Subject: Rack-carrying robots for line feeding

Hello,

We feed our assembly lines from a warehouse in the same building. We want to replace hand trolleys with autonomous mobile robots that drive under a rack, lift it, carry it to the line and set it down. We need 150 a year, each with its rack.

A rack carries 300 kg. The load's centre may lie 300 mm above the rack's top and 50 mm off its middle. Our totes need a top of 700 x 700 mm, no more than 400 mm high when the rack stands, and the line-side bays are 800 mm wide. Lifting should take no more than 6 seconds and bring the feet at least 25 mm off the floor.

With its rack, the robot must turn on the spot within a circle of 1.2 m. It should run at 1.5 m/s, climb ramps of 4 degrees fully laden and cross level differences of 15 mm between floor slabs. Conveyors limit the height to 1.4 m, and our goods lifts limit robot and empty rack to 150 kg together.

People walk in the same aisles, so ISO 3691-4 applies. A standing person needs a screen and a stop button, both at least 900 mm above the floor. Somebody will lean on them, so allow for 200 N in any level direction.

One charge must last a shift of 8 hours, and charging at a dock may take 4 hours. The halls are dry, at 0 to 45 °C.

We run the robots ourselves and repair them in our own workshop. Batteries should be changeable in the aisle with hand tools and no hoist. Whatever gets knocked should come off by itself, and the lift should be greased without taking the robot apart.

Please tell us openly where you can't meet a point.

Regards,
Intralogistics

**Design reasoning**

**What the loads are**

At the brief's limits, robot, rack and load weigh 450 kg. On 4 degrees that pulls back with 450 x 9.81 x sin 4° = 308 N. With 2% for rolling, the wheels must push 396 N.

**1. Everything low goes under the rack, the controls stand in front of it**

A stop button 900 mm up can't lie under a rack, so the robot reverses in and a mast stays outside. The rack stands 332 mm high, with its underside at 300. The lowered lift ends at 275, which leaves 25 mm. The feet leave 607 mm between them for a robot 510 mm wide over its bumper caps. Only 5 mm remains between rack and mast, and this keeps the turning circle small.

**2. Both drive motors share one axle line**

Wheels at mid-length let the robot turn on the spot. A gearbox (84) and motor (114) standing inboard of a wheel, whose inner face is 175 from the middle, would overlap their opposite numbers by 46 mm. I put each gearbox inside a hollow steel spindle within the wheel. The motors then end 20 mm apart.

Two 70 mm bore bearings on the spindle carry the wheel, their middle 1 mm from the tyre's. The gearbox gives only torque, through a floating spline.

- Torque needed: 396 x 0.07 / 2 = 13.9 N m per wheel.
- Torque available: 1.27 x 15 x 0.92 = 17.5 N m rated, 50 peak.
- Speed: 1.5 m/s asks 3070 rpm of a motor that allows 4000.

**3. Grip must grow with the load**

Drive wheels on plain springs lose. About 800 N on each tyre suits the laden robot, but 1600 N exceeds the weight of the empty one, about 1180 N, and would lift it off its casters.

Instead, a rocker on each side joins the drive wheel to the front caster. Its pivot lies 140 mm ahead of the axle and the trailing caster touches down 240 ahead, so the tyre takes 100/240 of the pivot's load. On a twisted floor one pivot goes light, so a coil spring also presses each rocker down: 40.3 N/mm x 25 mm = 1008 N. By the levers, that adds about 235 N at the tyre.

The rocker swings 4 degrees each way. With both front casters on a 15 mm step it uses 2.4.

**4. The lift goes round the motors**

A single central screw would need the room where the drive motors reach 100 mm up, since a lowered nut comes down to 79. Four 16 x 5 ball screws on a 160 mm square pass beside them. Two toothed belts, one above the other, turn all four, so they stay level without four synchronised motors.

The screws hang from a 20 mm aluminium head plate. Their nuts raise a steel carriage, and four 25 mm posts carry the load plate through bronze bushes.

- Force needed: (300 + 15 + 29) x 9.81 = 3.4 kN.
- Force available: 0.64 x 20 x 2π / 0.005 x 0.6 = 9.6 kN.
- Speed: 3000 / 20 x 5 = 750 mm/min, or 12.5 mm/s.

Ball screws run back, so a 1.5 N m motor brake holds them. The load hangs on the belts. If there were only one and it broke, the rack would drop 35 mm at most, onto its own feet. That can crush toes, so two run there, each 10 mm wide and able to hold the load, which pulls 3400 x 0.005 / 2π / 0.0191 = 142 N. A sensor must still report the first to break, as the skirt hides it. A broken belt may stay in its pulleys, so how to sense it has to be worked out. A round skirt closes the lift over its whole stroke.

**5. Stopping without nodding**

The body can pitch forward about the rocker pivots. With the load 50 mm ahead, the common centre lies about 540 mm up and 132 behind the pivots: 9.81 x 132 / (540 - 70) = 2.8 m/s². The springs' push lowers this to an estimated 2.3. Stops are ramped at 1.0, and the wheel brakes alone give 60 / 0.07 / 450 = 1.9. On the empty robot they could reach 60 / 0.07 / 120 = 7.1, as far as the tyres grip. Whether it pitches then must be worked out before release.

**6. A mast to lean on**

The mast is an aluminium extrusion with 4 mm walls, screwed front and back onto a milled foot. At 200 N on the head, the plain tube sees about 7 MPa, even taken as a box only 44 mm deep. The screw holes are the worst place, at an estimated 72 MPa.

**7. Energy where there is room**

An average of 165 W for 8 hours is 1320 Wh. The tunnel between the rear casters holds a 25 Ah pack, and a 10 Ah pack hangs under the deck. Together they hold 48 x 35 = 1680 Wh. With 20 Ah in the tunnel they would hold 1440 Wh and leave 8% to spare, which an ageing battery uses up. The larger pack has the same case: its 65 cells of 5 Ah, 21.5 mm thick and 70 long, lie in two layers with room for six by six each.

**8. Cables past moving parts**

Looms lie in ducts on the top plate and drop through grommets outside the lift's sweep. Each rocking motor has its cables in a free bow. The mast's looms rise through its foot. Stop buttons, safety edges, scanners and wheel encoders go to a two-channel safety relay.

**Making 150 a year**

- Frame, rockers, deck and rack: laser-cut steel and tube, welded. Tabs in slots locate the frame's walls. The lift's four pads are faced after welding, so that the head plate lies flat.
- Side covers: bent 2.5 mm aluminium.
- End covers, panels and head: PC-ABS from aluminium tools, so they need draft and even walls.
- Arch trims and bumper caps: sintered nylon, without tools.
- Spindles, hubs and discs: turned, the spindle's bearing seat and gearbox register in one holding.
- Bought: motors, gearboxes, ball screws, bearings, belts, casters, batteries, drivers, sensors and safety edges.

**Assembly**

1. Weld, machine and coat the frame. Fit ducts, buffers and rear casters.
2. Raise each rocker from below with its spring slack, fit the pivot, then run up the spring's screw.
3. Fit the electrics. Build the lift on its head plate and lower it in.
4. Fit mast foot, belly plate, main pack and deck.
5. Fit mast, load plate, head, covers and bumpers.

**Service**

Six screws free the rear end cover with its panel, and then the main pack. With the robot raised on a stand, six more let down the belly plate with the servo drivers and bare the ball nuts for greasing. Bumper caps, wheel-arch trims, side covers (lifted 2 mm over the caps' lips) and end covers with their panels come off without their neighbours.

**Check against the brief**

- 300 kg: lifting force met, 9.6 kN against 3.4. The strength of rack and load plate under it, 50 mm off the middle, isn't shown and is still to be calculated. Pitching margin to be tested, with the rack at its new height.
- Rack: met. The top is 700 x 700 and 332 high, and the feet measure 727 across.
- Lifting: met, 4.5 s for the 56 mm between the limit switches, with the feet 33 off the floor.
- Turning circle: met, 1057 mm over the rack's rear feet.
- Height: met, 1115 mm.
- 1.5 m/s: met, at 3070 rpm of the 4000 allowed.
- 4 degree ramp: torque met. On a twisted floor the lighter tyre needs a friction of about 0.4, to be tested.
- 15 mm level difference: missed from standstill with a full load. The 100 mm casters ask a push of 1.02 times their load, more than the tyres grip, so the robot must arrive rolling. That is to be tested. People can stop it at any slab edge, so all that high need sloped strips: may we lay them? A narrow ridge under the two drive tyres alone uses up the swing at about 13.5 mm.
- 150 kg: 135 expected, and 135 + 10 = 145 with the weight that the 200 N push asks for. Lock, scanners and a taller deck count towards it. To be weighed.
- Screen and stop button: height met, the screen starting at 908 mm. The 200 N push: missed at the head's top when the robot is empty. Sideways it tips at 120 x 9.81 x 198 / 1089 = 214 N at best. With the head 150 mm higher, that would be 188 N. Forward it pitches about the rocker pivots at less than 120 x 9.81 x 140 / (1089 - 70) = 162 N, as the springs help the push. A lock must hold the rockers at standstill and the robot gain 10 kg, with ballast for what the other changes leave of it: 130 x 9.81 x 198 / 1089 = 232 N sideways, with forward to be worked out. The mast's strength is to be tested.
- ISO 3691-4: missed. The scanners that fit the slot under the deck are not certified to protect people. Certified ones are larger and need another deck. Its slot must grow to take them, and the covers below it, now 196 mm high, and the looms under them must make way for beams at most 200 mm up, to catch a person lying down. The rack may rise only as far as the scanners need: the full 400 - 332 = 68 mm would lift the common centre by 68 x 315 / 450 = 48 mm, and the body would pitch at 2.3 x 470 / 518 = 2.1 m/s², too near the wheel brakes' 1.9. Until then the robots need aisles without people.
- 8 hours: to be tested. To last the shift at 80% of their capacity, the packs need 1320 / 0.8 = 1650 Wh, and they hold 1680.
- 4 hours' charging: 35 Ah / 10 A = 3.5 h, plus the tapering end, to be tested. That holds only with the electronics asleep: their 105 W take 2.2 A, which makes it 35 / 7.8 = 4.5 h, a miss. Such a sleep at the dock isn't in the model yet.
- 0 to 45 °C: to be tested.
- Battery change: met for the main pack. Missed for the second, which hangs under the deck, so load plate, head and deck have to come off first. Runners must replace its screws from above, and the deck's edge and the slot's wall behind it must unscrew, so that it slides out to the rear.
- Greasing: met, with the robot on a stand.
- Knocked parts: met for covers, bumper caps and wheel-arch trims. The trims have four screws each, as bonded ones would take their side cover with them. Missed for the safety edges, which are bonded on and need a clip-on rail.
- Docking within the 5 mm between rack and mast: to be tested.

**What keeps it out of shared aisles**

The model that follows has none of the changes that are still to come. Push, scanners, the belts' sensor and the empty robot's braking hold up its release.

design.py (build123d, millimetres) builds the pieces and their assembly, and ends with product, the parts list, where each made piece names the folder of its shop programs. Its other words: bodies: what moves as one, the first standing still; joins: how the copies of a body hold; joints: a tree, each at 0 in the pose drawn; stops: copies that meet at the end of a range; couples: gears, screws, belts and cables; rolls: how it runs on the floor; springs: their two ends; cables: drawn only; order: each copy with the way it comes from, and how far; show: about six seconds of the product at work; along: threaded on before the wire is fixed; bends: pressed aside as the other moves; carries: the load of its use; yearly: how many are made in a year; spec: the ratings, loads, sizes and flows of such a product; drives: what moves each axis; tools: tool points with their payload. Part 1 of 5:

FILE: design.py
"""Under-rack lifting mobile robot for 300 kg, with its rack. The origin is on the floor between the drive wheels; the front is -y."""

from functools import cache
from math import acos, atan2, cos, degrees, hypot, radians, sin, tan

from build123d import *


# Body: half width, half length, the bevel of the corners with its blends, and the heights of the covers
BODY_X, BODY_Y, BEVEL, BLEND = 237, 371, 67, 55
FLAT_X, FLAT_Y = 147, 281  # where the blends begin
CLEARANCE, SKIRT_Z, WAIST_Z, TOP_Z = 25, 50, 167, 196
SHOULDER, COVER_T = 42, 2.5
SEAM_Y, SEAM = 256, 0.6
COVER_SCREWS = [(y, z) for y in (-248, 248) for z in (63, 157.5)]
END_SCREW_Y, END_SCREW_Z = 271, 63
ARCH_Z, ARCH_IN, ARCH_OUT, ARCH_T = 77, 78, 98, 6
TRIM_SCREWS = [(-89, 62), (89, 62), (-60, 143), (60, 143)]
PORT_Y, PORT_Z, PORT_W, PORT_H, PORT_X = 165.5, 120, 75, 60, 225
PORT_UNITS_AT, MAGNET_AT = (20, -12), (33, 25.5)  # main switch, charging socket and magnets, from the flap's middle
BUMPER_D, BUMPER_END, BUMPER_LEAD, CAP_END, CAP_SCREW_Y = 18.5, 120, 140, 138, 108

# End panels: they lie in the end covers, round both corners
PANEL_Y, PANEL_TOP, PANEL_IN, PANEL_T = 304, 158, 4, 3
PANEL_FACE, PANEL_BACK = BODY_Y - PANEL_IN, BODY_Y - PANEL_IN - PANEL_T
PANEL_LOW_SCREW, PANEL_TOP_SCREW = (87, 62), (144, 150)
CHIN_BAND_Z, CHIN_BAND_DEPTH = 86, 0.8
STRIP_Z, STRIP_H, STRIP_KICK, STRIP_T, TAPE_LEAD_X = 97, 14, 8, 2, 110
STRIP_END = (-24, -19, -4, 14)  # from the middle of the bevel: foot and head of the step, lower and upper tip
BUTTONS = [(-84, 131), (-59, 131)]
STOP_AT, PANEL_CAMERA_Z, DEPTH_Z, DEPTH_EARS = (95, 127), 136, 71, 106
SENSOR_AT, HOOD_Z, EYE_Z = 15, 129, 63
CONTACT_X, CONTACT_Z, CONTACT_PITCH, CONTACT_PAD, CONTACT_T = 38, 69, 36, 6, 4

# Deck and scanner slot
DECK_X, DECK_Y, DECK_BEVEL, DECK_R = 225, 358, 56, 25
DECK_LOW, DECK_TOP, DECK_T, RIM_T = 220, 258, 4, 2
RIM_H = DECK_TOP - DECK_T - DECK_LOW
DECK_HOLE = 342
DECK_TAPS = [(203, 260), (203, 95), (150, 343)]
NECK_X, NECK_Y, NECK_BEVEL, NECK_R, NECK_LOW = 172, 298, 55, 22, 193
NECK_HOLE_AT, NECK_HOLE_Z = 14, 237
SCANNER_X, SCANNER_Y, SCANNER_PCD = 174, 301, 44
POST_X, POST_Y, POST_D = 128, 262, 16

# Mast and head
MAST_W, MAST_DEPTH, MAST_BACK, MAST_BOW, MAST_R, MAST_T = 140, 57, -318, 190, 24, 4
MAST_TOP, MAST_CAMERA_Z, MAST_SCREW_X = 853, 741, 39
MAST_SCREW_Z = (236, 283, 833)
FOOT_Z, FOOT_ARM_TOP, FOOT_ARM_END, FOOT_TOP = 222, 250, -228, 330
MAST_PLAY, MAST_LEAD_IN, FOOT_DOWEL = 0.8, 2, (6, 24)  # each plug has this play at the extrusion's sides, and the head's twice as much behind
BACK_SCREW_X, BACK_SCREW_Z, FOOT_PLAY = 36, (268, 292), 0.2  # four screws draw the mast's back over this play onto its foot
BAR_PITCH, BAR_L, BAR_W, BAR_EDGE = 32, 58, 26, 14  # the nut bars under the mast's seat
FOOT_BOLT_X, FOOT_BOLT_Y, FOOT_BORE = 56, -256, 14
FOOT_BOLTS = [(a * FOOT_BOLT_X, FOOT_BOLT_Y + b * BAR_PITCH / 2) for a in (-1, 1) for b in (-1, 1)]
LOOM_Y = -258
HEAD_TOP, HEAD_T, SPIGOT, SPIGOT_T = 1089, 3, 35, 4.2
LAP, LAP_T, LAP_PLAY, LAP_BACK, LAP_TOP = 2.5, 1.4, 0.1, (870, 1075), (-371, -357)  # tongues on the head's seam
CHIN_Z, CHIN_ANGLE, CHIN_CAMERA = 865, 28, 35
DEPTH_T, DEPTH_PITCH = 20, 45  # a depth camera's body, and the two M3 in the back of the head's
BRACKET_W, BRACKET_T, BRACKET_FOOT, BRACKET_SCREWS = 30, 2, 5, [(x, 12) for x in (-8, 8)]  # that camera's bracket on the screen's frame
TILT, SCREEN_W, SCREEN_T, SCREEN_Y, SCREEN_Z = 20, 250, 18, -459, 908
GLASS_W, GLASS_H, GLASS_T, GLASS_MID = 244, 175, 2, 90.5
FRAME_SCREWS = [(x, s) for x in (-59, 59) for s in (40, 125)]
DISPLAY_SCREWS = [(x, s) for x in (-100, 100) for s in (35, 146)]
BAND_W, BAND_S = 116, 182
HEAD_BUTTON_X, HEAD_BUTTON_Y, SIDE_BUTTON = 56, -357, (-347, 990)
SPEAKER_AT, ANTENNA_AT = (-355, 945), (-334, 1037)
DRAFT, SHUT_OFF = 0.6, 3  # degrees: on the mouldings, and wherever the halves of a mould shut on each other
INSIDE_R = HEAD_T / 2  # where two moulded walls meet
EDGE_FACET = 22  # degrees: the mould's parting crosses the front edge of the head's top along this facet

# Welded frame
BELLY_T, FLOOR_T, WALL_T, PLATE_T, RAIL_T = 4, 5, 5, 8, 4
FLOOR_Z = CLEARANCE + BELLY_T
FLOOR_TOP = FLOOR_Z + FLOOR_T
RAIL_X, RAIL_Y, RAIL_BEVEL, RAIL_R, RAIL_END = BODY_X - COVER_T, PANEL_BACK, 64, 48, 100
BULKHEAD_Y, SEAT_BACK, WALL_X, TUNNEL_X, PARTITION_Y = 170, 225, 148, 70, 80
BAY_X, BAY_Y = WALL_X + WALL_T, BULKHEAD_Y + WALL_T
HATCH_X, HATCH_Y, BELLY_SCREW_X, BELLY_SCREW_Y = 137, 153, 100, 183
GATE_Y, GATE_Z = 46, 116  # where a gearbox passes the side wall
BELLY_TROUGH, BELLY_NOTCH, WELL_REACH = (50, 2.5), (108, 38), 6  # room for the motors, the gearboxes and the front casters as the rockers swing
ROOF_Z, ROOF_Y, ROOF_STRIP, ROOF_NOSE = 166, 183, 200, (200, 300)
ROOF_TOP = ROOF_Z + PLATE_T
TRAY_Z, TRAY_W, TRAY_END, NOSE_Z = 51, 124, 335, 108
TAB_L, TAB_PLAY, WALL_TAB_Y, BULKHEAD_TAB_X, TUNNEL_TAB_Y, PARTITION_TAB_X, CHEEK_TAB = 20, 0.2, 135, 95, (210, 295), 185, (-125, 110)
GROMMET_HOLE, RISER, DROP = 25, (128, 150), (183, 148)  # cable holes in the top plate: into the lift's bay, and into a board's room
WALL_GROMMETS, REAR_GROMMETS = [(108, 52), (146, 52)], [(-208, 141), (-208, 108), (192, 108)]
CASTER_X, CASTER_Y, CASTER_H, CASTER_BOLTS, WELL_R = 153, 262, 126, 70, 76
CASTER_D, CASTER_W, CASTER_TRAIL, CASTER_PLATE = 100, 40, 22, 4
SHELF_T = 10
SHELF_Z = CASTER_H + SHELF_T

# Electrics: where each unit stands, and its pattern of M4 screws
DRIVER_X, DRIVER_Y, DRIVER_HOLES, CONVERTER_HOLES = 76, 117, (56, 108), (40, 88)
SHELF_X, SHELF_Y, SHELF_HOLES = 123, 218, (56, 76)
RELAY_Y, RELAY_CASE, RELAY_HOLES = -203, (88, 70, 76), (76, 40)
CONTACTOR_AT, CONTACTOR_HOLES = (182, 278), (40, 40)
BOARD_Y, BOARD_Z, BOARD_HOLES = 127, 114, (68, 88)
COMPUTER_Y, COMPUTER_HOLES = 264, (92, 112)
EAR_T, STANDOFF_H, BOARD_T, SOCKET_H, SOCKET_PITCH = 2, 8, 1.6, 5, 14
BATTERY, BATTERY_Y, BATTERY_SCREW, BATTERY_LEAD_IN = (136, 190, 132), 338, (93, 92), 5
SECOND_BATTERY, SECOND_Y, SECOND_HOLES, SECOND_SOCKET, LINK_Z = (234, 118, 62), 235, (200, 90), (-95, 45), 66
SWITCH_PITCH, SWITCH_T, SWITCH_GAP = 18, 10, 2
SADDLE, SADDLE_T, RISER_SADDLE_Z, SADDLE_Z = (33, 18, 12), 1.5, 125, (360, 780)
DUCT, CROSS_DUCT, DUCT_T, DUCT_AT, CROSS_DUCT_Y = (30, 15, 240), (20, 15, 70), 1, (183, -5), (-188, 159.5)

# Drive units: sizes along the axle are measured from the middle of the robot
WHEEL_D, TYRE_W, TRACK = 140, 46, 396
AXLE_Z = WHEEL_D / 2
HUB_D, HUB_X, HUB_LIP = 126, (TRACK - TYRE_W) / 2, 6
HUB_END = HUB_X + TYRE_W
TYRE_KEYS, TYRE_KEY_D, TYRE_KEY_DEPTH = 12, 10, 2
CAP_D, CAP_T, CAP_PCD, CAP_SEAT = 134, 10, 116, 2.5
WHEEL_BEARING = (70, 100, 16)  # 6914
BEARING_X = HUB_X + HUB_LIP
SPINDLE_END = BEARING_X + 2 * WHEEL_BEARING[2]
ROCKER_X, ROCKER_T, PILOT_D, SPINDLE_FLANGE = 158, 10, 66, 6
SPINDLE_BOLTS = [(42 * cos(radians(a)), 42 * sin(radians(a))) for a in (30, 150, 210, 330)]
SPINDLE_WALL, DISC_T, HUB_DOWEL, DOWEL_SLOT_L = 5, 3, (4, 10), 6  # the hub's dowel stands in a radial slot of the drive disc, so that the spigot alone centres it
SPLINE, SPLINE_L, SPLINE_PLAY, SPLINE_FLOAT = (26, 32, 6), 7, (0.3, 0.4, 0.1), 1  # ISO 14, 6 x 26 x 32, with teeth of 6; the play comes off the shaft, which stays clear of the disc's face and of the cap
GEARBOX_X = SPINDLE_END - SPINDLE_WALL
PILOT_PLAY, POST_PLAY, SEAT_PLAY = 0.05, 0.1, 0.02  # the bushes close by 0.05 at most as they are pressed in
PRESS, LIGHT_PRESS, LEAD_IN = 0.07, 0.04, 0.5
EDGE_BREAK = 0.3  # on cut edges that a hand meets

# Rockers: on each side one joins the drive wheel to the front caster. Its tyre takes a share of the load, and a spring keeps it pressed down where a twisted floor takes that share away
PIVOT_Y, PIVOT_D, PIVOT_TUBE_D, PIVOT_END_PLAY, SWING = -140, 16, 30, 0.5, 4  # the swing takes a step of 20, and the crest of a slope of 5 degrees
PIVOT_BUSH, PIVOT_FLANGE, PIN_L, PIN_THREAD, PIVOT_NUT_T = (18, 17), (24, 1), 70, (12, 18), 15
CHEEK_X = WALL_X + PIN_L - PIVOT_END_PLAY - PLATE_T
PIVOT_L = CHEEK_X - BAY_X - 2 * PIVOT_FLANGE[1] - PIVOT_END_PLAY
ROCKER_TAIL, ROCKER_MOUTH, ROCKER_RIB = 50, -198, 14
BUFFER_D, BUFFER_H, BUFFER_ARM, BUFFER_X = 20, 8, 130, 164  # before and behind the pivot; they take up the last 0.8 degrees
HORN_ARM, HORN_L = (90, 165), 15  # then a horn of the web, before or behind the pivot, meets the top plate
SPRING_WIRE, SPRING_D, SPRING_COILS, SPRING_FREE, SPRING_L = 5.5, 35, 9, 107, 82
SPRING_X, SPRING_Y, SPRING_Z = (ROCKER_X + ROCKER_T + CHEEK_X) / 2, PIVOT_Y + 45, ROOF_Z - SPRING_L  # it stands between pivot and tyre, under the top plate
PEG_D, PEG_L, PEG_LEAD_IN, PEG_WELD = 22, 14, 2, (6, 4)  # what stands in each end of the spring
SPRING_SEAT_D, SPRING_SEAT_T, SPRING_SOCKET = 34, 4, (12.2, 12)
SPRING_SCREW, SPRING_NUT_T, SPRING_LUG_W = (12, 50), 6, 36
SPRING_SCREW_Z = SPRING_Z - SPRING_SEAT_T + SPRING_SOCKET[1] - SPRING_SCREW[1]
SPRING_LUG_Z = SPRING_SCREW_Z + SPRING_NUT_T  # the preload is right when the screw is flush with its lock nut; backed out, it leaves the spring slack

# Servo motors of 60 frame, and their planetary gearboxes
FRAME, MOTOR_PCD, MOTOR_SPIGOT, MOTOR_FLANGE, SHAFT_D, SHAFT_L = 60, 70, 50, 7, 14, 30
BRAKE_L, ENCODER_L, WHEEL_MOTOR_L, LIFT_MOTOR_L = 24, 20, 114, 97
GEARBOX_L, ADAPTER_L, GEARBOX_PCD, GEARBOX_SPIGOT = 84, 24, 52, 40
CLAMP_X, CLAMP_Z, WHEEL_RATIO, LIFT_RATIO = 12.5, -72, 15, 20

STROKE, RAISED = 60, 53
LOAD_Z, LOAD_T, MAT_T, MAT_INSET, MAT_HOLE = 315, 8, 5, 3, 310
DRUM_D, SKIRT_SWEEP, SKIRT_SEAM, SKIRT_DIP = 332, 359.8, -60, 8
DRUM_H = LOAD_Z + STROKE - RAISED - DECK_TOP + SKIRT_DIP  # fully raised, the skirt still dips into the deck
SKIRT_TABS, SKIRT_TAB_SWEEP, SKIRT_TAB_H = range(30, 360, 60), 2, 5
GUIDE_R, GUIDE_ANGLE, GUIDE_D = 132, 17, 25
GUIDES = [(GUIDE_R * cos(radians(GUIDE_ANGLE + a)), GUIDE_R * sin(radians(GUIDE_ANGLE + a))) for a in range(0, 360, 90)]
HEAD_PLATE_D, HEAD_PLATE_T = 318, 20
LIFT_Z = TOP_Z + HEAD_PLATE_T
LIFT_PAD_AT, LIFT_PAD_D, LIFT_DOWEL_AT, LIFT_DOWEL_D = (78, 124), 25, (140, -52), 8
GUIDE_BUSH_D, GUIDE_BUSH_L, BUFFER_T = 32, 61, 5
CARRIAGE_Z, CARRIAGE_T = 174, 10
FLAG_W, FLAG_SCREWS, FLAG_Y, TRIP = 20, (-117, -129), SWITCH_T + SWITCH_GAP - BULKHEAD_Y, 2  # a switch trips so far ahead of its buffer
SWITCH_Z = (CARRIAGE_Z - PLATE_T - RAISED + TRIP, CARRIAGE_Z + STROKE - RAISED - TRIP)
SCREW_AT, SCREW_D, LEAD, SCREW_LOW = 80, 16, 5, 75  # SFU1605
SCREWS = [(SCREW_AT * a, SCREW_AT * b) for a, b in ((1, 1), (-1, 1), (-1, -1), (1, -1))]
NUT_PCD, NUT_FLANGE = 38, 10
SCREW_BEARING, RETAINER_PCD = (12, 28, 8), 37  # 7001
END_PLAY = 0.2
SEAT_Z = LIFT_Z - 2 * SCREW_BEARING[2] - END_PLAY
TEETH, PULLEY_D, PULLEY_W, PULLEY_Z = 24, 37, 24, 223  # HTD 5M
TOP_BEARING, SHIM, LOCK_NUT = (12, 24, 6), (16, 1), (22, 4)  # 6901 and KM1, above each pulley
BRIDGE_Z, BRIDGE_BAR, PILLAR_AT, PILLAR_D = PULLEY_Z + PULLEY_W + SHIM[1], 36, 105, 18
LOCK_NUT_Z = BRIDGE_Z + TOP_BEARING[2] + SHIM[1]
BELT_W, BELT_GAP, BELT_T, KEY_L = 10, 0.5, 1.8, 18  # two belts share each pulley
LIFT_MOTOR_Y, IDLER_X, IDLER_Y, IDLER_D = -68, 44, -25, 40  # for a belt of 1050
MOTOR_BOLTS = [(x, y) for x in (-43, 43) for y in (13, -18)]
MOTOR_PLATE_T, MOTOR_PLATE_EDGE, JACK_Y, JACK_PITCH, JACK_L = 6, 30, -21, 24, 20

# Rack
RACK, RACK_Y, TUBE, TUBE_T, RACK_SHEET = 700, 37, 30, 1.5, 1.5
RACK_LOW = LOAD_Z + LOAD_T + MAT_T
LEG_AT = RACK / 2 - RACK_SHEET - TUBE / 2
LEG_Z, LOW_RAIL_Z, PAD_Z, PAD_D = 79, 123, 28, 60
CROSS_Y = (250, -250, 0)  # cross rails, from the rack's middle: each lies on the mat

# Fasteners: clearance holes, and diameter of cap, button and countersunk heads, for button heads with the height
CLEAR = {3: 3.4, 4: 4.5, 5: 5.5, 6: 6.6, 8: 9}
CAP_HEAD = {3: 5.5, 4: 7, 5: 8.5, 6: 10, 8: 13}
BUTTON_HEAD = {3: (5.7, 1.65), 4: (7.6, 2.2), 5: (9.5, 2.75), 6: (10.5, 3.3), 8: (14, 4.4)}
SUNK_HEAD = {3: 6.72, 4: 8.96, 5: 11.2, 6: 13.44, 8: 17.92}
INSERT_HOLE = {3: 4, 4: 5}
KEY = {3: 2.5, 4: 3, 5: 4, 6: 5, 8: 6}
PITCH = {3: 0.5, 4: 0.7, 5: 0.8, 6: 1, 8: 1.25, 12: 1.75}

CUT, COMMON = Mode.SUBTRACT, Mode.INTERSECT
UP, DOWN = (Align.CENTER, Align.CENTER, Align.MIN), (Align.CENTER, Align.CENTER, Align.MAX)
X, Y, Z = Vector(1, 0, 0), Vector(0, 1, 0), Vector(0, 0, 1)
SIDES, HANDS = (1, -1), ("left", "right")


# Features that many pieces share

def facing(origin, z, x=None):
    """A place whose z axis points that way."""
    return Location(Plane(origin=origin, x_dir=x, z_dir=z))


def grid(pattern, z=0, at=(0, 0)):
    return [Pos(at[0] + a * pattern[0] / 2, at[1] + b * pattern[1] / 2, z) for a in SIDES for b in SIDES]


def quartered(*corners):
    """These corners, and the same turned by each quarter turn."""
    return [(a * x - b * y, b * x + a * y, *radius) for a, b in ((1, 0), (0, 1), (-1, 0), (0, -1)) for x, y, *radius in corners]


def ring_of(count, pcd, z=0, start=0):
    return [Rot(0, 0, start + 360 * k / count) * Pos(pcd / 2, 0, z) for k in range(count)]


def block(xs, ys, zs, mode=Mode.ADD):
    with Locations((sum(xs) / 2, sum(ys) / 2, sum(zs) / 2)):
        Box(abs(xs[1] - xs[0]), abs(ys[1] - ys[0]), abs(zs[1] - zs[0]), mode=mode)


def barrel(d, z0, z1, mode=Mode.ADD):
    with Locations((0, 0, min(z0, z1))):
        Cylinder(d / 2, abs(z1 - z0), align=UP, mode=mode)


def holes(places, d, depth, mode=CUT):
    """Holes that go down each place's z axis; with Mode.ADD, bosses."""
    with Locations(*places):
        Cylinder(d / 2, depth, align=DOWN, mode=mode)


def seats(places, d, depth):
    """Bores for bearings, bushes and pilots, with a lead-in."""
    holes(places, d, depth)
    with Locations(*places):
        Cone(d / 2, d / 2 + LEAD_IN, LEAD_IN, align=DOWN, mode=CUT)


def sunk_holes(places, thread, depth):
    holes(places, CLEAR[thread], depth)
    with Locations(*places):
        Cone(CLEAR[thread] / 2, SUNK_HEAD[thread] / 2, (SUNK_HEAD[thread] - CLEAR[thread]) / 2, align=DOWN, mode=CUT)


def rims(part, *planes, least=250):
    """The outlines of the faces in these planes, and their openings of at least that length round."""
    faces = [face for plane in planes for face in part.faces().filter_by(plane) if abs(plane.to_local_coords(face.center()).Z) < 1e-4]
    return [wire for face in faces for wire in (face.outer_wire(), *(wire for wire in face.inner_wires() if wire.length >= least))]


def break_edges(wires):
    chamfer([edge for wire in wires for edge in wire.edges()], EDGE_BREAK)


def outline(corners, plane=Plane.XY):
    """A polygon; a third number rounds that corner."""
    with BuildSketch() as sketch:
        Polygon(*[c[:2] for c in corners], align=None)
        for x, y, radius in (c for c in corners if len(c) > 2):
            fillet(sketch.vertices().sort_by_distance((x, y, 0))[0], radius)
    return plane * sketch.sketch


def mirrored(half):
    """The corners of an outline that is symmetric about x = 0, from those of its right half."""
    return half + [(-c[0], *c[1:]) for c in reversed(half)]


def rounded(width, height, radius, plane=Plane.XY, at=(0, 0)):
    with BuildSketch(plane) as sketch:
        with Locations(at):
            SlotOverall(width, height) if 2 * radius == height else RectangleRounded(width, height, radius)
    return sketch.sketch


def bent(path, thickness, plane=Plane.XY):
    """The section of a bent sheet. The metal lies left of the path; a corner's third number is its inner radius."""
    ways = [(Vector(*b[:2]) - Vector(*a[:2])).normalized() for a, b in zip(path, path[1:])]
    near, far = [], []
    for point, before, after in zip(path, ways[:1] + ways, ways + ways[-1:]):
        other = Vector(*point[:2]) + Z.cross(before + after) * (thickness / (1 + before.dot(after)))
        left = before.cross(after).Z > 0
        near.append((*point[:2], *(r + thickness * left for r in point[2:])))
        far.append((other.X, other.Y, *(r + thickness * (not left) for r in point[2:])))
    return outline(near + far[::-1], plane)


def bevelled(x, y, bevel, radius, inset=0):
    """The corners of a plan of half sizes x and y with bevelled, blended corners, from the left side on round the rear."""
    x, y, bevel = x - inset, y - inset, bevel - inset * (2 - 2 ** 0.5)
    return [(a, b, radius - inset) for a, b in ((x, bevel - y), (x, y - bevel), (x - bevel, y), (bevel - x, y), (-x, y - bevel), (-x, bevel - y), (bevel - x, -y), (x - bevel, -y))]


def hoop(corners, start):
    """The part of such a plan that runs round the front, from y = -start on the right to the same on the left."""
    return [(-corners[0][0], -start), *corners[5:], corners[0], (corners[0][0], -start)]


def sweep_round(section, path):
    """Sweeps a section, drawn at the end of the path, along it."""
    with BuildLine() as line:
        FilletPolyline(*[c[:2] for c in reversed(path)], radius=path[1][2])
    sweep(section, line.wire())


def spin(profile):
    """Revolves a profile of (radius, z) corners."""
    revolve(outline(profile, Plane.XZ), Axis.Z)


def bush_profile(inside, outside, length, edge=0.5):
    r, big = inside / 2, outside / 2
    return [(r + edge, 0), (big - edge, 0), (big, edge), (big, length - edge), (big - edge, length), (r + edge, length), (r, length - edge), (r, edge)]


def level(z):
    return Plane.XY.offset(z)


def front(y):
    """The plane across the robot at y, seen from the front."""
    return Plane.XZ.offset(-y)


def side(x):
    return Plane.YZ.offset(x)


# Covers

def shoulder_section(plane, out, reach):
    """The covers' wall: upright at out, sloping in, then level as far as reach."""
    return bent([(out, SKIRT_Z), (out, WAIST_Z, COVER_T), (out - SHOULDER, TOP_Z, COVER_T), (reach, TOP_Z)], COVER_T, plane)


def arch(radius, x, low):
    with BuildSketch(side(x)) as sketch:
        with Locations((0, ARCH_Z)):
            Circle(radius)
            Rectangle(2 * radius, 2 * radius, align=(Align.CENTER, Align.MAX), mode=CUT)
            Rectangle(2 * radius, ARCH_Z - low, align=(Align.CENTER, Align.MAX))
    return sketch.sketch


COVER_SEATS = [facing((BODY_X, y, z), X) for y, z in COVER_SCREWS]
TRIM_SEATS = [facing((BODY_X + ARCH_T, y, z), X) for y, z in TRIM_SCREWS]


def cover_ends(cover):
    return rims(cover, *[front(s * (SEAM_Y - SEAM / 2)) for s in SIDES])


def cover_rims(cover):
    """The lower edges with their arch, and the port's."""
    edges = [edge for wire in rims(cover, side(BODY_X), side(BODY_X - COVER_T)) for edge in wire.edges()]
    return Wire.combine([edge for edge in edges if abs(edge.center().Y) < SEAM_Y - SEAM and edge.center().Z < WAIST_Z - 2 * COVER_T])


@cache
def make_side_cover(broken=True):
    with BuildPart() as cover:
        extrude(shoulder_section(Plane.XZ, BODY_X, NECK_X + SEAM), SEAM_Y - SEAM / 2, both=True)
        extrude(arch(ARCH_IN + 2, BODY_X, CLEARANCE), -COVER_T, mode=CUT)
        holes(COVER_SEATS, CLEAR[4], COVER_T)
        holes([seat * Pos(0, 0, -ARCH_T) for seat in TRIM_SEATS], 3, COVER_T)
        if broken:
            break_edges([*cover_rims(cover.part), *cover_ends(cover.part)])
    return cover.part


@cache
def make_port_cover(broken=True):
    with BuildPart() as cover:
        add(make_side_cover(broken=False))
        extrude(rounded(PORT_W, PORT_H, 4, side(BODY_X), (PORT_Y, PORT_Z)), -COVER_T, mode=CUT)
        if broken:
            break_edges([*cover_rims(cover.part), *cover_ends(cover.part)])
    return cover.part


@cache
def make_port_flap():
    with BuildPart() as flap:
        extrude(rounded(PORT_W - 2 * SEAM, PORT_H - 2 * SEAM, 4 - SEAM), COVER_T)
        extrude(rounded(16, 6, 3, at=(0, SEAM - PORT_H / 2)), COVER_T, mode=CUT)  # nail notch
    return flap.part


PORT = facing((RAIL_X, PORT_Y, PORT_Z), X, Y)
PORT_UNITS = [Pos(y, 0, PORT_X - RAIL_X) for y in PORT_UNITS_AT]
MAGNET_SEATS = [Pos(s * MAGNET_AT[0], s * MAGNET_AT[1], 0) for s in SIDES]


@cache
def make_port_box():
    """A shallow dish behind the flap, with room for fingers round the charging plug's ring"""
    depth = RAIL_X - PORT_X
    with BuildPart() as box:
        extrude(rounded(PORT_W + 14, PORT_H + 12, 6), -5)
        extrude(rounded(PORT_W - 1, PORT_H - 1, 18.5), -depth - PANEL_T)
        extrude(rounded(PORT_W - 6, PORT_H - 6, 16), -depth, mode=CUT)
        holes(PORT_UNITS, 16.2, PANEL_T)
        holes(MAGNET_SEATS, 6.2, 3)
    return box.part


@cache
def make_arch_trim():
    face = BODY_X + ARCH_T
    with BuildPart() as trim:
        extrude(arch(ARCH_OUT, face, CLEARANCE), -SHOULDER)
        chamfer([e for e in trim.faces().sort_by(Axis.X)[-1].edges() if e.center().Z > CLEARANCE + 1], 1.5)
        shoulder = [(BODY_X, 0), (BODY_X, WAIST_Z + 1.5), (BODY_X - 1.5, WAIST_Z + 1.5), (BODY_X - SHOULDER, TOP_Z + 1), (BODY_X - SHOULDER, 0)]
        extrude(outline(shoulder, Plane.XZ), 2 * ARCH_OUT, both=True, mode=CUT)
        with BuildPart(mode=CUT):  # hollow behind
            extrude(arch(ARCH_OUT - PANEL_T, face - PANEL_T, CLEARANCE + PANEL_T), -PANEL_T)
            extrude(arch(ARCH_IN + 5, face, 0), -ARCH_T, mode=CUT)
        extrude(arch(ARCH_IN + 1.7, BODY_X, CLEARANCE), -COVER_T)  # a lip locates it in the cover
        extrude(arch(ARCH_IN, face, 0), -SHOULDER, mode=CUT)
        holes([seat * Pos(0, 0, -1) for seat in TRIM_SEATS], 10, ARCH_T - 1, Mode.ADD)  # bosses in the hollow, for its screws
        sunk_holes(TRIM_SEATS, 3, ARCH_T)
    return trim.part


def plan(inset, z):
    """The body's outline, drawn in by inset."""
    return outline(bevelled(BODY_X, BODY_Y, BEVEL, BLEND, inset), level(z))


def band(outer, inner, z0, z1):
    """A wall round the front end, between two insets."""
    with BuildPart() as wall:
        extrude(plan(outer, z0), z1 - z0)
        extrude(plan(inner, z0), z1 - z0, mode=CUT)
        split(bisect_by=front(-SEAM_Y - SEAM / 2))
    return wall.part


def panel_opening(inset, draft=0):
    """With draft, its top and bottom close in toward the rear."""
    y, z, nose, slope = -PANEL_Y - inset, PANEL_TOP - inset, -BODY_Y - 10, tan(radians(draft))
    low = [(nose, SKIRT_Z - 10 * slope), (y, SKIRT_Z + (y + BODY_Y) * slope)] if draft and inset < 1 else [(nose, 0), (y, 0)]
    with BuildPart() as opening:
        extrude(outline([*low, (y, z - (y + BODY_Y) * slope, 12 - inset), (nose, z + 10 * slope)], Plane.YZ), 2 * BODY_X, both=True)
    return opening.part


def neck_plan(inset):
    """The wall of the scanner slot, which stands back behind the scanners' lines of sight."""
    return bevelled(NECK_X, NECK_Y, NECK_BEVEL, NECK_R, inset)


END_SEATS = [facing((s * (BODY_X + 0.12), -END_SCREW_Y, END_SCREW_Z), s * X) for s in SIDES]
PANEL_TOP_SEATS = [facing((s * PANEL_TOP_SCREW[0], -PANEL_FACE, PANEL_TOP_SCREW[1]), -Y) for s in SIDES]
PANEL_LOW_SEATS = [facing((s * PANEL_LOW_SCREW[0], CHIN_BAND_DEPTH - PANEL_FACE, PANEL_LOW_SCREW[1]), -Y) for s in SIDES]


END_SEAM, PEDESTAL_D = SEAM_Y + SEAM / 2, 52
TAB_X, TAB_W, TAB_T, TAB_DROP, TAB_FALL = PANEL_TOP_SCREW[0] - 1, 8, 4, 6, 0.4  # the tabs that hold a panel; their bridges fall toward the rear, so that the mould draws


def pedestal(inset):
    """The step under a scanner. It runs back to the seam, so that the mould draws"""
    middle = Pos(-SCANNER_X, -SCANNER_Y, TOP_Z - inset) * Rot(0, 0, 90 + 2 * DRAFT) * Pos(60 - PEDESTAL_D / 2, 0)
    return rounded(120 - 2 * inset, PEDESTAL_D - 2 * inset, PEDESTAL_D / 2 - inset, Plane(middle))


def tab_plans(back, z):
    """Both tabs seen from above, as far as back: they widen toward the front."""
    corners = [(TAB_W / 2 + (TAB_T - PANEL_BACK - y) * tan(radians(SHUT_OFF)), y) for y in (-BODY_Y, back)]
    return Sketch([Pos(s * TAB_X, 0) * outline(mirrored(corners), level(z)).face() for s in SIDES])


@cache
def end_cover_moulding():
    low, back = PANEL_TOP_SCREW[1] - TAB_DROP, TAB_T - PANEL_BACK
    tab = [(-PANEL_BACK, low), (back, low), (back, PANEL_TOP + 2), (1 - BODY_Y, PANEL_TOP + 3), (1 - BODY_Y, PANEL_TOP), (-PANEL_BACK, PANEL_TOP - TAB_FALL)]
    start = Pos(BODY_X, 3 - FLAT_Y) * Rot(0, 0, -DRAFT) * Pos(0, 30)  # the flanks have draft
    shrunk = (BODY_Y - BEVEL - FLAT_Y + 3) * tan(radians(DRAFT))
    path = hoop(bevelled(BODY_X - shrunk, BODY_Y, BEVEL - shrunk, BLEND), 0)[1:-1]
    with BuildPart() as cover:
        section = shoulder_section(Plane(start * Rot(90, 0, 0)), 0, -SHOULDER - 5)
        sweep_round(section, [(-start.position.X, start.position.Y), *path, (start.position.X, start.position.Y)])
        extrude(plan(SHOULDER + 4, TOP_Z), -COVER_T)
        with BuildPart():
            extrude(pedestal(0), WAIST_Z - TOP_Z)
            loft([plan(1, WAIST_Z - 1), plan(SHOULDER + 1, TOP_Z - 1)], ruled=True, mode=CUT)
        with BuildPart(mode=CUT) as hollow:
            extrude(pedestal(COVER_T), WAIST_Z - TOP_Z)
            fillet(hollow.faces().sort_by(Axis.Z)[-1].edges(), INSIDE_R)
        split(bisect_by=front(-END_SEAM))
        extrude(outline(neck_plan(-SEAM), level(TOP_Z)), 2 * COVER_T, both=True, mode=CUT)
        add(panel_opening(0), mode=CUT)
        with BuildPart():  # tabs for the panel
            extrude(outline(tab, Plane.YZ), BODY_X, both=True)
            extrude(tab_plans(back, low), TOP_Z - low, dir=Z, mode=COMMON)
    return cover.part


@cache
def make_end_cover():
    with BuildPart() as cover:
        add(end_cover_moulding())
        holes([seat * Pos(0, 0, -PANEL_T) for seat in PANEL_TOP_SEATS], INSERT_HOLE[3], 4)
        holes(END_SEATS, CLEAR[4], 2 * COVER_T)
    return cover.part


def on_bevel(hand, along, z, inset=PANEL_IN):
    """A place on a front corner's bevel, so far from its middle toward the side; x is level and z points out."""
    way, normal = Vector(hand, 1, 0).normalized(), Vector(hand, -1, 0).normalized()
    return facing(Vector(hand * (BODY_X - BEVEL / 2), BEVEL / 2 - BODY_Y, z) + way * along - normal * inset, normal, way * hand)


HOODS = [on_bevel(hand, SENSOR_AT, HOOD_Z) * Rot(0, 0, -90 - 40 * hand) for hand in SIDES]
HOOD_MOUTH, HOOD_LEAD = Pos(0, 0, 6.5) * Rot(0, 60, 0), -12
EYES = [on_bevel(hand, SENSOR_AT, EYE_Z) for hand in SIDES]


@cache
def make_sensor_hood():
    """It aims a floor sensor down and ahead."""
    with BuildPart() as hood:
        holes([HOOD_MOUTH], 15, 24, Mode.ADD)
        split(bisect_by=Plane.XY)
        holes([HOOD_MOUTH], 6.2, 6)
        holes([HOOD_MOUTH], 3, 24)
    return hood.part


def strip_shape(outer, inner, play):
    """The light strip: level across the front, with a step and a slanted tip on each bevel. With play, its recess, which opens forward."""
    foot, head, low_tip, high_tip = STRIP_END
    low, high = STRIP_Z - STRIP_H / 2 - play, STRIP_Z + STRIP_H / 2 + play
    tip = [(-70, low), (low_tip + play, low), (high_tip + 2.5 * play, high + STRIP_KICK), (head - 8 * play, high + STRIP_KICK), (foot - 8 * play, high), (-70, high)]
    with BuildPart() as strip:
        extrude(outline(tip, Plane(on_bevel(1, 0, 0))), 40, dir=Y if play else Y - X, both=True)
        block((0, FLAT_X + 10), (-BODY_Y, -PANEL_Y), (low, high))
        mirror(about=Plane.YZ)
        add(band(outer, inner, SKIRT_Z, PANEL_TOP), mode=COMMON)
    return strip.part


@cache
def make_light_strip():
    return strip_shape(PANEL_IN, PANEL_IN + STRIP_T, 0)


def led_shape(outer, inner, height, reach):
    with BuildPart() as tape:
        add(band(outer, inner, STRIP_Z - height / 2, STRIP_Z + height / 2))
        split(bisect_by=front(-reach))
    return tape.part


@cache
def make_led_tape():
    return led_shape(PANEL_IN + 2.2, PANEL_IN + 3.4, 8, 346)


@cache
def end_panel(lead_x):
    """What the front and the rear panel have in common. The tape's lead leaves each on the robot's left."""
    with BuildPart() as panel:
        add(band(1, PANEL_IN + PANEL_T, SKIRT_Z, PANEL_TOP))
        add(panel_opening(SEAM / 2, DRAFT), mode=COMMON)
        with BuildPart(mode=CUT):  # the face lies back inside a rim
            add(band(-1, PANEL_IN, CLEARANCE, PANEL_TOP))
            add(panel_opening(4, DRAFT), mode=COMMON)
        with BuildPart():  # a rib behind the light strip
            add(band(PANEL_IN + 1, PANEL_IN + 4.8, STRIP_Z - 9, STRIP_Z + 9))
            split(bisect_by=front(-332))
        extrude(outline(mirrored([(FLAT_X - 2, CLEARANCE), (FLAT_X - 2, CHIN_BAND_Z, 4)]), front(-PANEL_FACE)), CHIN_BAND_DEPTH, dir=Y, mode=CUT)
        add(strip_shape(0, PANEL_IN + STRIP_T, 0.3), mode=CUT)
        add(led_shape(0, PANEL_IN + 3.4, 9, 345), mode=CUT)
        holes([facing((lead_x, -PANEL_FACE, STRIP_Z), -Y)], 5, 8)  # for the tape's lead
        for seat in HOODS:
            extrude(rounded(12, 6, 3, Plane(seat), (HOOD_LEAD, 0)), 6, dir=Y, mode=CUT)
        for seat in EYES:
            extrude(rounded(14, 7, 3.5, Plane(seat)), 6, dir=Y, mode=CUT)
        relief = [(1.5 - BODY_Y, PANEL_TOP), (1.5 - BODY_Y, PANEL_TOP - SEAM / 2), (-PANEL_BACK, PANEL_TOP - SEAM / 2 - TAB_FALL), (-PANEL_BACK, PANEL_TOP)]
        for s in SIDES:  # under the cover's tabs
            extrude(outline(relief, side(s * TAB_X)), TAB_W / 2 + 1, both=True, mode=CUT)
        sunk_holes(PANEL_TOP_SEATS, 3, PANEL_T)
        holes(PANEL_LOW_SEATS, CLEAR[4], PANEL_T)
    return panel.part


def on_panel(x, z):
    return facing((x, -PANEL_FACE, z), -Y, X)


DEPTH_SEAT = on_panel(0, DEPTH_Z) * Pos(0, 0, -PANEL_T)
DEPTH_BOSSES = [Pos(s * DEPTH_EARS / 2, 0, -6) * Rot(180, 0, 0) for s in SIDES]


@cache
def make_front_panel():
    with BuildPart() as panel:
        add(end_panel(TAPE_LEAD_X))
        holes([on_panel(*at) for at in BUTTONS], 16.2, PANEL_T)
        holes([on_panel(*STOP_AT)], 22.3, PANEL_T)
        holes([on_panel(0, PANEL_CAMERA_Z)], 12.2, PANEL_T)
        extrude(rounded(85, 19, 9.5, Plane(DEPTH_SEAT)), PANEL_T, mode=CUT)
        with Locations(*[DEPTH_SEAT * boss for boss in DEPTH_BOSSES]):
            Cone(4.2, 4, 6, align=DOWN)
        holes([DEPTH_SEAT * boss for boss in DEPTH_BOSSES], INSERT_HOLE[3], 6)
    return panel.part


CONTACTS = [on_panel(s * CONTACT_X, CONTACT_Z) * Pos(0, 0, CONTACT_PAD) for s in SIDES]
CONTACT_HOLES, CONTACT_STUD = [Pos(s * CONTACT_PITCH / 2, 0, CONTACT_T) for s in SIDES], Pos(0, 0, CONTACT_T)


@cache
def make_rear_panel():
    """With its end cover it is the battery's door; it carries the dock contacts"""
    with BuildPart() as panel:
        add(end_panel(-TAPE_LEAD_X))
        for seat in CONTACTS:
            extrude(rounded(64, 28, 6, Plane(seat)), -CONTACT_PAD - 2, taper=-2)
            extrude(rounded(58, 22, 3, Plane(seat).offset(-PANEL_T)), -CONTACT_PAD - 1, taper=-2, mode=CUT)
        holes([seat * hole for seat in CONTACTS for hole in CONTACT_HOLES], CLEAR[4], 20)
        holes([seat * CONTACT_STUD for seat in CONTACTS], 14, 20)  # the stud's nut passes with its spanner, and bears on the copper
    return panel.part


@cache
def make_dock_contact():
    """The outer screws hold it; the current goes through the middle one, which clamps metal alone."""
    with BuildPart() as contact:
        extrude(rounded(58, 22, 4), CONTACT_T)
        sunk_holes([*CONTACT_HOLES, CONTACT_STUD], 4, CONTACT_T)
    return contact.part


BUMPER_H = SKIRT_Z - CLEARANCE


def bumper_section(plane, inner, grow=0):
    out, low, high = inner + BUMPER_D + grow, -BUMPER_H / 2 - grow, BUMPER_H / 2 + grow
    return outline([(inner, low), (out, low, 10 + grow), (out, high, 10 + grow), (inner, high)], plane)


@cache
def make_bumper():
    with BuildPart() as bumper:
        sweep_round(bumper_section(front(-BUMPER_END), RAIL_X), hoop(bevelled(RAIL_X, RAIL_Y, RAIL_BEVEL, RAIL_R), BUMPER_END))
    return bumper.part


CAP_SEAT_X = 6


@cache
def make_bumper_cap():
    """x runs out from the rail, y along it from the axle."""
    start = ARCH_OUT + SEAM
    with BuildPart() as cap:
        extrude(bumper_section(front(start), 0, 1.8), CAP_END - start, dir=Y)
        extrude(outline([(7, start), (30, start), (30, BUMPER_END - 3), (BUMPER_D + 1.8, BUMPER_END - 3)]), BUMPER_H, both=True, mode=CUT)
        extrude(bumper_section(front(BUMPER_END - SEAM), 0, 0.3), CAP_END, dir=Y, mode=CUT)
        for s in SIDES:  # room for the side cover
            block((0, COVER_T + 0.3), (start, CAP_END), (s * (BUMPER_H / 2 - 0.3), s * BUMPER_H), CUT)
        holes([facing((30, CAP_SCREW_Y, 0), X)], 8.5, 30 - CAP_SEAT_X)
        holes([facing((CAP_SEAT_X, CAP_SCREW_Y, 0), X)], CLEAR[4], CAP_SEAT_X)
    return cap.part


# Deck

def mast_section(z, inset=0, reach=0, bow=MAST_BOW, corner=MAST_R):
    """The mast's outline: flat behind, bowed in front. In the head it reaches further forward."""
    half, bow, back = MAST_W / 2 - inset, bow - inset, MAST_BACK - inset
    nose = MAST_BACK - MAST_DEPTH - reach + inset
    edge = nose + bow - (bow ** 2 - half ** 2) ** 0.5
    with BuildSketch() as sketch:
        with BuildLine():
            Polyline((-half, edge), (-half, back), (half, back), (half, edge))
            ThreePointArc((half, edge), (0, nose), (-half, edge))
        make_face()
        fillet(sketch.vertices().sort_by(Axis.Y)[:2], corner - inset)
        fillet(sketch.vertices().sort_by(Axis.Y)[-2:], max(6 - inset, 3))
    return level(z) * sketch.sketch


RIM_GAP = MAST_W / 2 - 2
SCANNERS = [Pos(s * SCANNER_X, s * SCANNER_Y, 0) for s in SIDES]
SCANNER_SEATS = [scanner * seat for scanner in SCANNERS for seat in ring_of(3, SCANNER_PCD, DECK_T, 90)]
POST_SEATS = grid((2 * POST_X, 2 * POST_Y), DECK_T)
SECOND_SEATS = grid(SECOND_HOLES, DECK_T, (0, SECOND_Y))


def deck_plan(inset):
    return bevelled(DECK_X, DECK_Y, DECK_BEVEL, DECK_R, inset)


def mast_notch(thickness):
    extrude(mast_section(0, -SEAM), thickness, mode=CUT)
    block((-RIM_GAP, RIM_GAP), (-2 * DECK_Y, MAST_BACK - 20), (0, thickness), CUT)


@cache
def make_deck(broken=True):
    with BuildPart() as deck:
        extrude(outline(deck_plan(0)), DECK_T)
        barrel(DECK_HOLE, 0, DECK_T, CUT)
        mast_notch(DECK_T)
        sunk_holes(POST_SEATS + SECOND_SEATS, 4, DECK_T)
        sunk_holes(SCANNER_SEATS, 3, DECK_T)
        holes([at for x, y in DECK_TAPS for at in grid((2 * x, 2 * y), DECK_T)], 5, DECK_T)
        if broken:
            break_edges(rims(deck.part, level(0), level(DECK_T)))
    return deck.part


@cache
def make_deck_rim(broken=True):
    with BuildPart() as rim:
        corners = bevelled(DECK_X, DECK_Y, DECK_BEVEL, DECK_R - RIM_T)
        path = [(RIM_GAP, -DECK_Y), corners[-1], *corners[:3], (0.2, DECK_Y)]
        extrude(bent(path, RIM_T), RIM_H / 2, both=True)
        if broken:
            break_edges(rims(rim.part, level(-RIM_H / 2), level(RIM_H / 2)))
    return rim.part


NECK_HOLES = [facing(s * (Vector(NECK_X - NECK_BEVEL / 2, NECK_Y - NECK_BEVEL / 2) + (X - Y).normalized() * NECK_HOLE_AT) + Z * (NECK_HOLE_Z - NECK_LOW), s * (X + Y)) for s in SIDES]


@cache
def make_deck_neck():
    gap = TUNNEL_X + WALL_T + 1
    with BuildPart() as neck:
        corners = bevelled(NECK_X, NECK_Y, NECK_BEVEL, NECK_R - RIM_T)
        extrude(bent([(gap, -NECK_Y), corners[-1], *corners[:-1], (-gap, -NECK_Y)], RIM_T), DECK_TOP - DECK_T - NECK_LOW)
        holes(NECK_HOLES, GROMMET_HOLE, 2 * RIM_T)  # the scanners' leads pass with their plugs
    return neck.part


@cache
def make_mast_collar():
    with BuildPart() as collar:
        extrude(rounded(170, 62, 4, at=(0, 33 - DECK_Y)), RIM_T)
        mast_notch(RIM_T)
    return collar.part


# Mast and head

def on_mast(x, z, inset=0):
    """A place on the mast's bowed front."""
    out = Vector(x, -(MAST_BOW ** 2 - x ** 2) ** 0.5, 0).normalized()
    return facing(Vector(0, MAST_BACK - MAST_DEPTH + MAST_BOW, z) + out * (MAST_BOW - inset), out)


def mast_seats(row, inset=0):
    return [on_mast(s * MAST_SCREW_X, MAST_SCREW_Z[row], inset) for s in SIDES]


def back_seats(inset=0):
    return [facing((s * BACK_SCREW_X, MAST_BACK - inset, z), Y) for z in BACK_SCREW_Z for s in SIDES]


def plug_section(z, inset=0, behind=2 * MAST_PLAY):
    """What goes into the mast. Its screws draw it onto the bowed front, and the extrusion's tolerance goes into the play"""
    return Pos(0, MAST_PLAY - behind) * mast_section(z, MAST_FIT + inset, 2 * MAST_PLAY - behind)


MAST_FIT, INSERT_SUNK = MAST_T + MAST_PLAY, 0.1

MAST_NOTCH = mirrored([(MAST_W / 2 - MAST_T, DECK_LOW - 10), (MAST_W / 2 - MAST_T, FOOT_ARM_TOP + 3.5, 3.5)])  # for the foot's arm


@cache
def make_mast(broken=True):
    with BuildPart() as mast:
        extrude(mast_section(DECK_LOW), MAST_TOP - DECK_LOW)
        extrude(mast_section(DECK_LOW, MAST_T), MAST_TOP - DECK_LOW, mode=CUT)
        extrude(outline(MAST_NOTCH, front(MAST_BACK)), 2 * MAST_T, dir=-Y, mode=CUT)
        holes(mast_seats(0) + back_seats(), CLEAR[6], 2 * MAST_T)
        holes(mast_seats(1), CLEAR[5], 2 * MAST_T)
        holes(mast_seats(2), CLEAR[4], 2 * MAST_T)
        holes([on_mast(0, MAST_CAMERA_Z)], 16.25, 2 * MAST_T)
        if broken:
            break_edges(rims(mast.part, level(DECK_LOW), level(MAST_TOP)))
    return mast.part


FOOT_WAY, FOOT_FLOOR, FOOT_HOLE = 44, 6, 36


def foot_way(z):
    """The trough in which the looms pass from the mast into the frame."""
    return rounded(FOOT_WAY, 125, 14, level(z), (0, LOOM_Y + FOOT_WAY / 2 - 62.5))


@cache
def make_mast_foot():
    """A plug on which the mast's front and back both bear, milled to suit each batch of extrusion, with an arm that is dowelled and bolted to the frame"""
    with BuildPart() as foot:
        extrude(plug_section(FOOT_Z, behind=FOOT_PLAY), FOOT_TOP - FOOT_Z)
        chamfer(foot.faces().sort_by(Axis.Z)[-1].edges(), MAST_LEAD_IN)
        arm = [(MAST_W / 2 - MAST_FIT, MAST_BACK - 10), (MAST_W / 2 - MAST_FIT, FOOT_ARM_END, 6)]
        extrude(outline(mirrored(arm), level(FOOT_Z)), FOOT_ARM_TOP - FOOT_Z, dir=Z)
        extrude(foot_way(FOOT_Z + FOOT_FLOOR), FOOT_TOP, mode=CUT)
        holes([Pos(0, LOOM_Y, FOOT_ARM_TOP)], FOOT_HOLE, FOOT_ARM_TOP - FOOT_Z)
        holes([Pos(x, y, FOOT_ARM_TOP) for x, y in FOOT_BOLTS], FOOT_BORE, 10)
        holes([Pos(x, y, FOOT_ARM_TOP) for x, y in FOOT_BOLTS], CLEAR[8], FOOT_ARM_TOP - FOOT_Z)
        holes([Pos(s * FOOT_BOLT_X, FOOT_BOLT_Y, FOOT_ARM_TOP) for s in SIDES], FOOT_DOWEL[0], FOOT_ARM_TOP - FOOT_Z)
        holes(mast_seats(0, MAST_T) + back_seats(MAST_T + FOOT_PLAY), 6, 16)
        holes(mast_seats(1, MAST_T), 5, 16)
    return foot.part


SCREEN = facing((0, SCREEN_Y, SCREEN_Z), (0, -cos(radians(TILT)), sin(radians(TILT))), X)
CHIN_WAY = Vector(0, -cos(radians(CHIN_ANGLE)), sin(radians(CHIN_ANGLE)))
CHIN = facing(Vector(0, MAST_BACK - MAST_DEPTH, CHIN_Z) + CHIN_WAY * CHIN_CAMERA, X.cross(CHIN_WAY), CHIN_WAY) * Pos(0, 0, -HEAD_T - 1)
DEPTH_BACK = Pos(0, 0, -DEPTH_T) * Rot(180, 0, 0)
DEPTH_TAPS = [DEPTH_BACK * Pos(s * DEPTH_PITCH / 2, 0) for s in SIDES]
HEAD_BUTTONS = [Pos(0, HEAD_BUTTON_Y, HEAD_TOP) * Rot(0, s * DRAFT, 0) * Pos(s * HEAD_BUTTON_X, 0) for s in SIDES]
TOP_CAMERA = Pos(0, HEAD_BUTTON_Y + 12, HEAD_TOP)
HEAD_SIDE = facing((MAST_W / 2, *SIDE_BUTTON), X)
FRAME_SEATS = [SCREEN * Pos(x, s, -SCREEN_T) for x, s in FRAME_SCREWS]


def draft_half(inset, bottom, rise=DRAFT):
    """The head's back and underside fall away from the seam, so that each half leaves its mould sideways."""
    split(bisect_by=Plane.YZ)
    split(bisect_by=Plane(Pos(0, MAST_BACK - inset) * Rot(0, 0, -DRAFT) * Rot(90, 0, 0)))
    split(bisect_by=Plane(Pos(0, 0, bottom) * Rot(0, -rise, 0)))


@cache
def head_shape(inset):
    """The left half of the mast's section, which grows forward along the chin up to the screen."""
    rise, knee = tan(radians(CHIN_ANGLE)), CHIN_Z + inset * 0.6
    rows = [(MAST_TOP + inset - 1, 0, MAST_BOW, MAST_R), (knee - 6, 0, MAST_BOW, MAST_R), (knee - 1.5, 1.2, 185, 24), (knee + 3, 5.5, 165, 26)]
    rows += [(knee + reach * rise, reach, bow, corner) for reach, bow, corner in ((14, 135, 30), (30, 100, 38), (50, 82, 48), (70, 76, 55), (125, 76, 55))]
    rows += [(HEAD_TOP + 1, *rows[-1][1:])]
    with BuildPart() as head:
        loft([mast_section(z, inset, *form) for z, *form in rows], ruled=True)
        draft_half(inset, MAST_TOP + inset)
        split(bisect_by=Plane(Pos(0, 0, HEAD_TOP - inset) * Rot(0, DRAFT, 0)), keep=Keep.BOTTOM)
    return head.part


def head_hollow():
    """The room in a half, with its top and its floor rounded into the walls"""
    with BuildPart() as hollow:
        add(head_shape(HEAD_T))
        ends = [face for face in hollow.faces().filter_by(GeomType.PLANE) if abs(face.normal_at().Z) > 0.99]
        fillet([edge for face in ends for edge in face.edges() if edge.center().X > 1], INSIDE_R)
    return hollow.part


def spigot_shape(inset, top, lead_in=0):
    end = MAST_TOP - SPIGOT
    with BuildPart() as spigot:
        loft([plug_section(end - 1, inset + lead_in), plug_section(end + 8, inset), plug_section(MAST_TOP + top, inset)], ruled=True)
        draft_half(MAST_FIT + MAST_PLAY + inset, end, SHUT_OFF)
    return spigot.part


def rib(seat, width, depth):
    """It lies under the seat, and runs along the pull to the side wall."""
    plane = Plane(seat.position - X * width / 2 - Plane(seat).z_dir * (depth / 2 + 0.1), x_dir=Plane(seat).z_dir, z_dir=X)
    with BuildPart() as boss:
        extrude(rounded(depth, width, 0.5, plane), MAST_W / 2, taper=-DRAFT)
        add(head_shape(HEAD_T / 2), mode=COMMON)
    return boss.part


SCREEN_SEAT = Plane(SCREEN * Pos(MAST_W / 2, 0, -SCREEN_T) * Rot(0, -DRAFT, 0))  # the head ends here, behind the screen's frame
TOP_PARTING = Plane(Pos(0, 0, HEAD_TOP) * Rot(0, SHUT_OFF, 0))  # it runs from the outer edge of the top's front, at the seam, to its inner edge, at the side
CREASE = SCREEN_SEAT.intersect(TOP_PARTING)
TOP_FACET = Plane(CREASE.position, z_dir=SCREEN_SEAT.z_dir.rotate(Axis((0, 0, 0), SCREEN_SEAT.z_dir.cross(TOP_PARTING.z_dir)), EDGE_FACET))


def camera_windows(floored=True):
    with BuildPart() as windows:
        holes([TOP_CAMERA * Pos(0, 0, 50)], 16.2, HEAD_T + 51, Mode.ADD)
        extrude(rounded(62, 18, 9, Plane(CHIN).offset(-2)), 150)
        with BuildPart():  # the window runs out in a shallow point over the chin's knee
            nose = MAST_BACK - MAST_DEPTH
            extrude(outline([(0, MAST_TOP + 1), (8, CHIN_Z, 6), (8, CHIN_Z + 8), (-8, CHIN_Z + 8), (-8, CHIN_Z, 6)], front(nose + 2)), 22, dir=-Y)
            if floored:
                extrude(outline([(nose + 0.8, MAST_TOP), (nose + 0.6, CHIN_Z - 4, 8), (nose - 7, CHIN_Z + 6.5), (nose - 14, CHIN_Z)], Plane.YZ), 10, both=True, mode=COMMON)
    return windows.part


def seam_laps(play, mode=Mode.ADD):
    """Two tongues on the left half, in the back and in the top; with play, their rebates in the right half"""
    inner, outer, xs = HEAD_T + 5 * play, HEAD_T - LAP_T - play, (-LAP - 2 * play, 0)
    block(xs, (MAST_BACK - inner, MAST_BACK - outer), (LAP_BACK[0] - play, LAP_BACK[1] + play), mode)
    block(xs, (LAP_TOP[0] - play, LAP_TOP[1] + play), (HEAD_TOP - inner, HEAD_TOP - outer), mode)


@cache
def head_half():
    """The left half as moulded, without what sets it apart from the right."""
    with BuildPart() as head:
        add(head_shape(0))
        add(head_hollow(), mode=CUT)
        add([rib(seat, 9, 4.2) for seat in FRAME_SEATS[2:]])
        split(bisect_by=SCREEN_SEAT, keep=Keep.BOTTOM)
        split(bisect_by=TOP_FACET, keep=Keep.BOTTOM)
        add(spigot_shape(0, 1, MAST_LEAD_IN))
        add(spigot_shape(SPIGOT_T, HEAD_T + 1), mode=CUT)
        add(camera_windows(), mode=CUT)
    return head.part


@cache
def head_moulding(hand):
    with BuildPart() as head:
        add(head_half())
        if hand > 0:
            holes([HEAD_SIDE], 16.2, HEAD_T)
            seam_laps(0)
        else:
            mirror(about=Plane.YZ, mode=Mode.REPLACE)
            seam_laps(LAP_PLAY, CUT)
            for row in range(-2, 3):  # slots for the speaker
                extrude(rounded(28 - 4 * abs(row), 2.5, 1.25, side(-MAST_W / 2), (SPEAKER_AT[0], SPEAKER_AT[1] + 5 * row)), HEAD_T, mode=CUT)
    return head.part


def head_holes(hand):
    """What is drilled across the pull: place, diameter and depth."""
    rows = [(mast_seats(2, MAST_T), INSERT_HOLE[4], SPIGOT_T), (FRAME_SEATS, INSERT_HOLE[4], 4.4), (HEAD_BUTTONS, 16.25, HEAD_T)]
    return [(at, d, depth) for places, d, depth in rows for at in places if at.position.X * hand > 0]


def head_shell(hand):
    with BuildPart() as head:
        add(head_moulding(hand))
        for at, d, depth in head_holes(hand):
            holes([at * Pos(0, 0, 0.5)], d, depth + 1)
    return head.part


@cache
def make_left_head_shell():
    return head_shell(1)


@cache
def make_right_head_shell():
    return head_shell(-1)


def screen_top(depth):
    """How far up the screen's slope the head's level top lies, at that depth behind the glass."""
    return (HEAD_TOP - SCREEN_Z + depth * sin(radians(TILT))) / cos(radians(TILT))


def sunk_edges(shape, *mouths):
    """The edges of a pocket, or of what fills it, but for those in its open faces."""
    return [edge for edge in shape.edges() if all(abs(mouth.to_local_coords(edge @ 0.5).Z) > 0.01 for mouth in mouths)]


def band_shape(play):
    with BuildPart() as light:
        corners = [(BAND_S - play, 0), (screen_top(0) + play, 0), (screen_top(14) + play, -14), (BAND_S - play, -14)]
        extrude(outline(corners, Plane.YZ), BAND_W / 2 + play, both=True)
        fillet(sunk_edges(light, screen_roof(0), Plane.XY), INSIDE_R)  # as in its seat
    return light.part


@cache
def make_light_band():
    return band_shape(0)


def screen_roof(under):
    """A plane so far under the frame's level top."""
    return Plane(Pos(0, screen_top(0)) * Rot(TILT - 90, 0, 0)).offset(-under)


def frame_pockets(grow):
    """The frame's upper corners are cored out from behind"""
    with BuildPart() as pockets:
        for s in SIDES:
            with BuildSketch(level(grow - HEAD_T)) as floor:
                with Locations((s * 91.5, BAND_S + 13)):
                    Rectangle(61 + 2 * grow, 30 + 2 * grow)
            extrude(floor.sketch, HEAD_T - SCREEN_T - grow, taper=-DRAFT)
        split(bisect_by=screen_roof(HEAD_T + 0.5 - grow), keep=Keep.BOTTOM)
        fillet(sunk_edges(pockets, level(-SCREEN_T)), INSIDE_R)
    return pockets.part


BAND_TAPE = Pos(0, BAND_S + 7, -15.5)
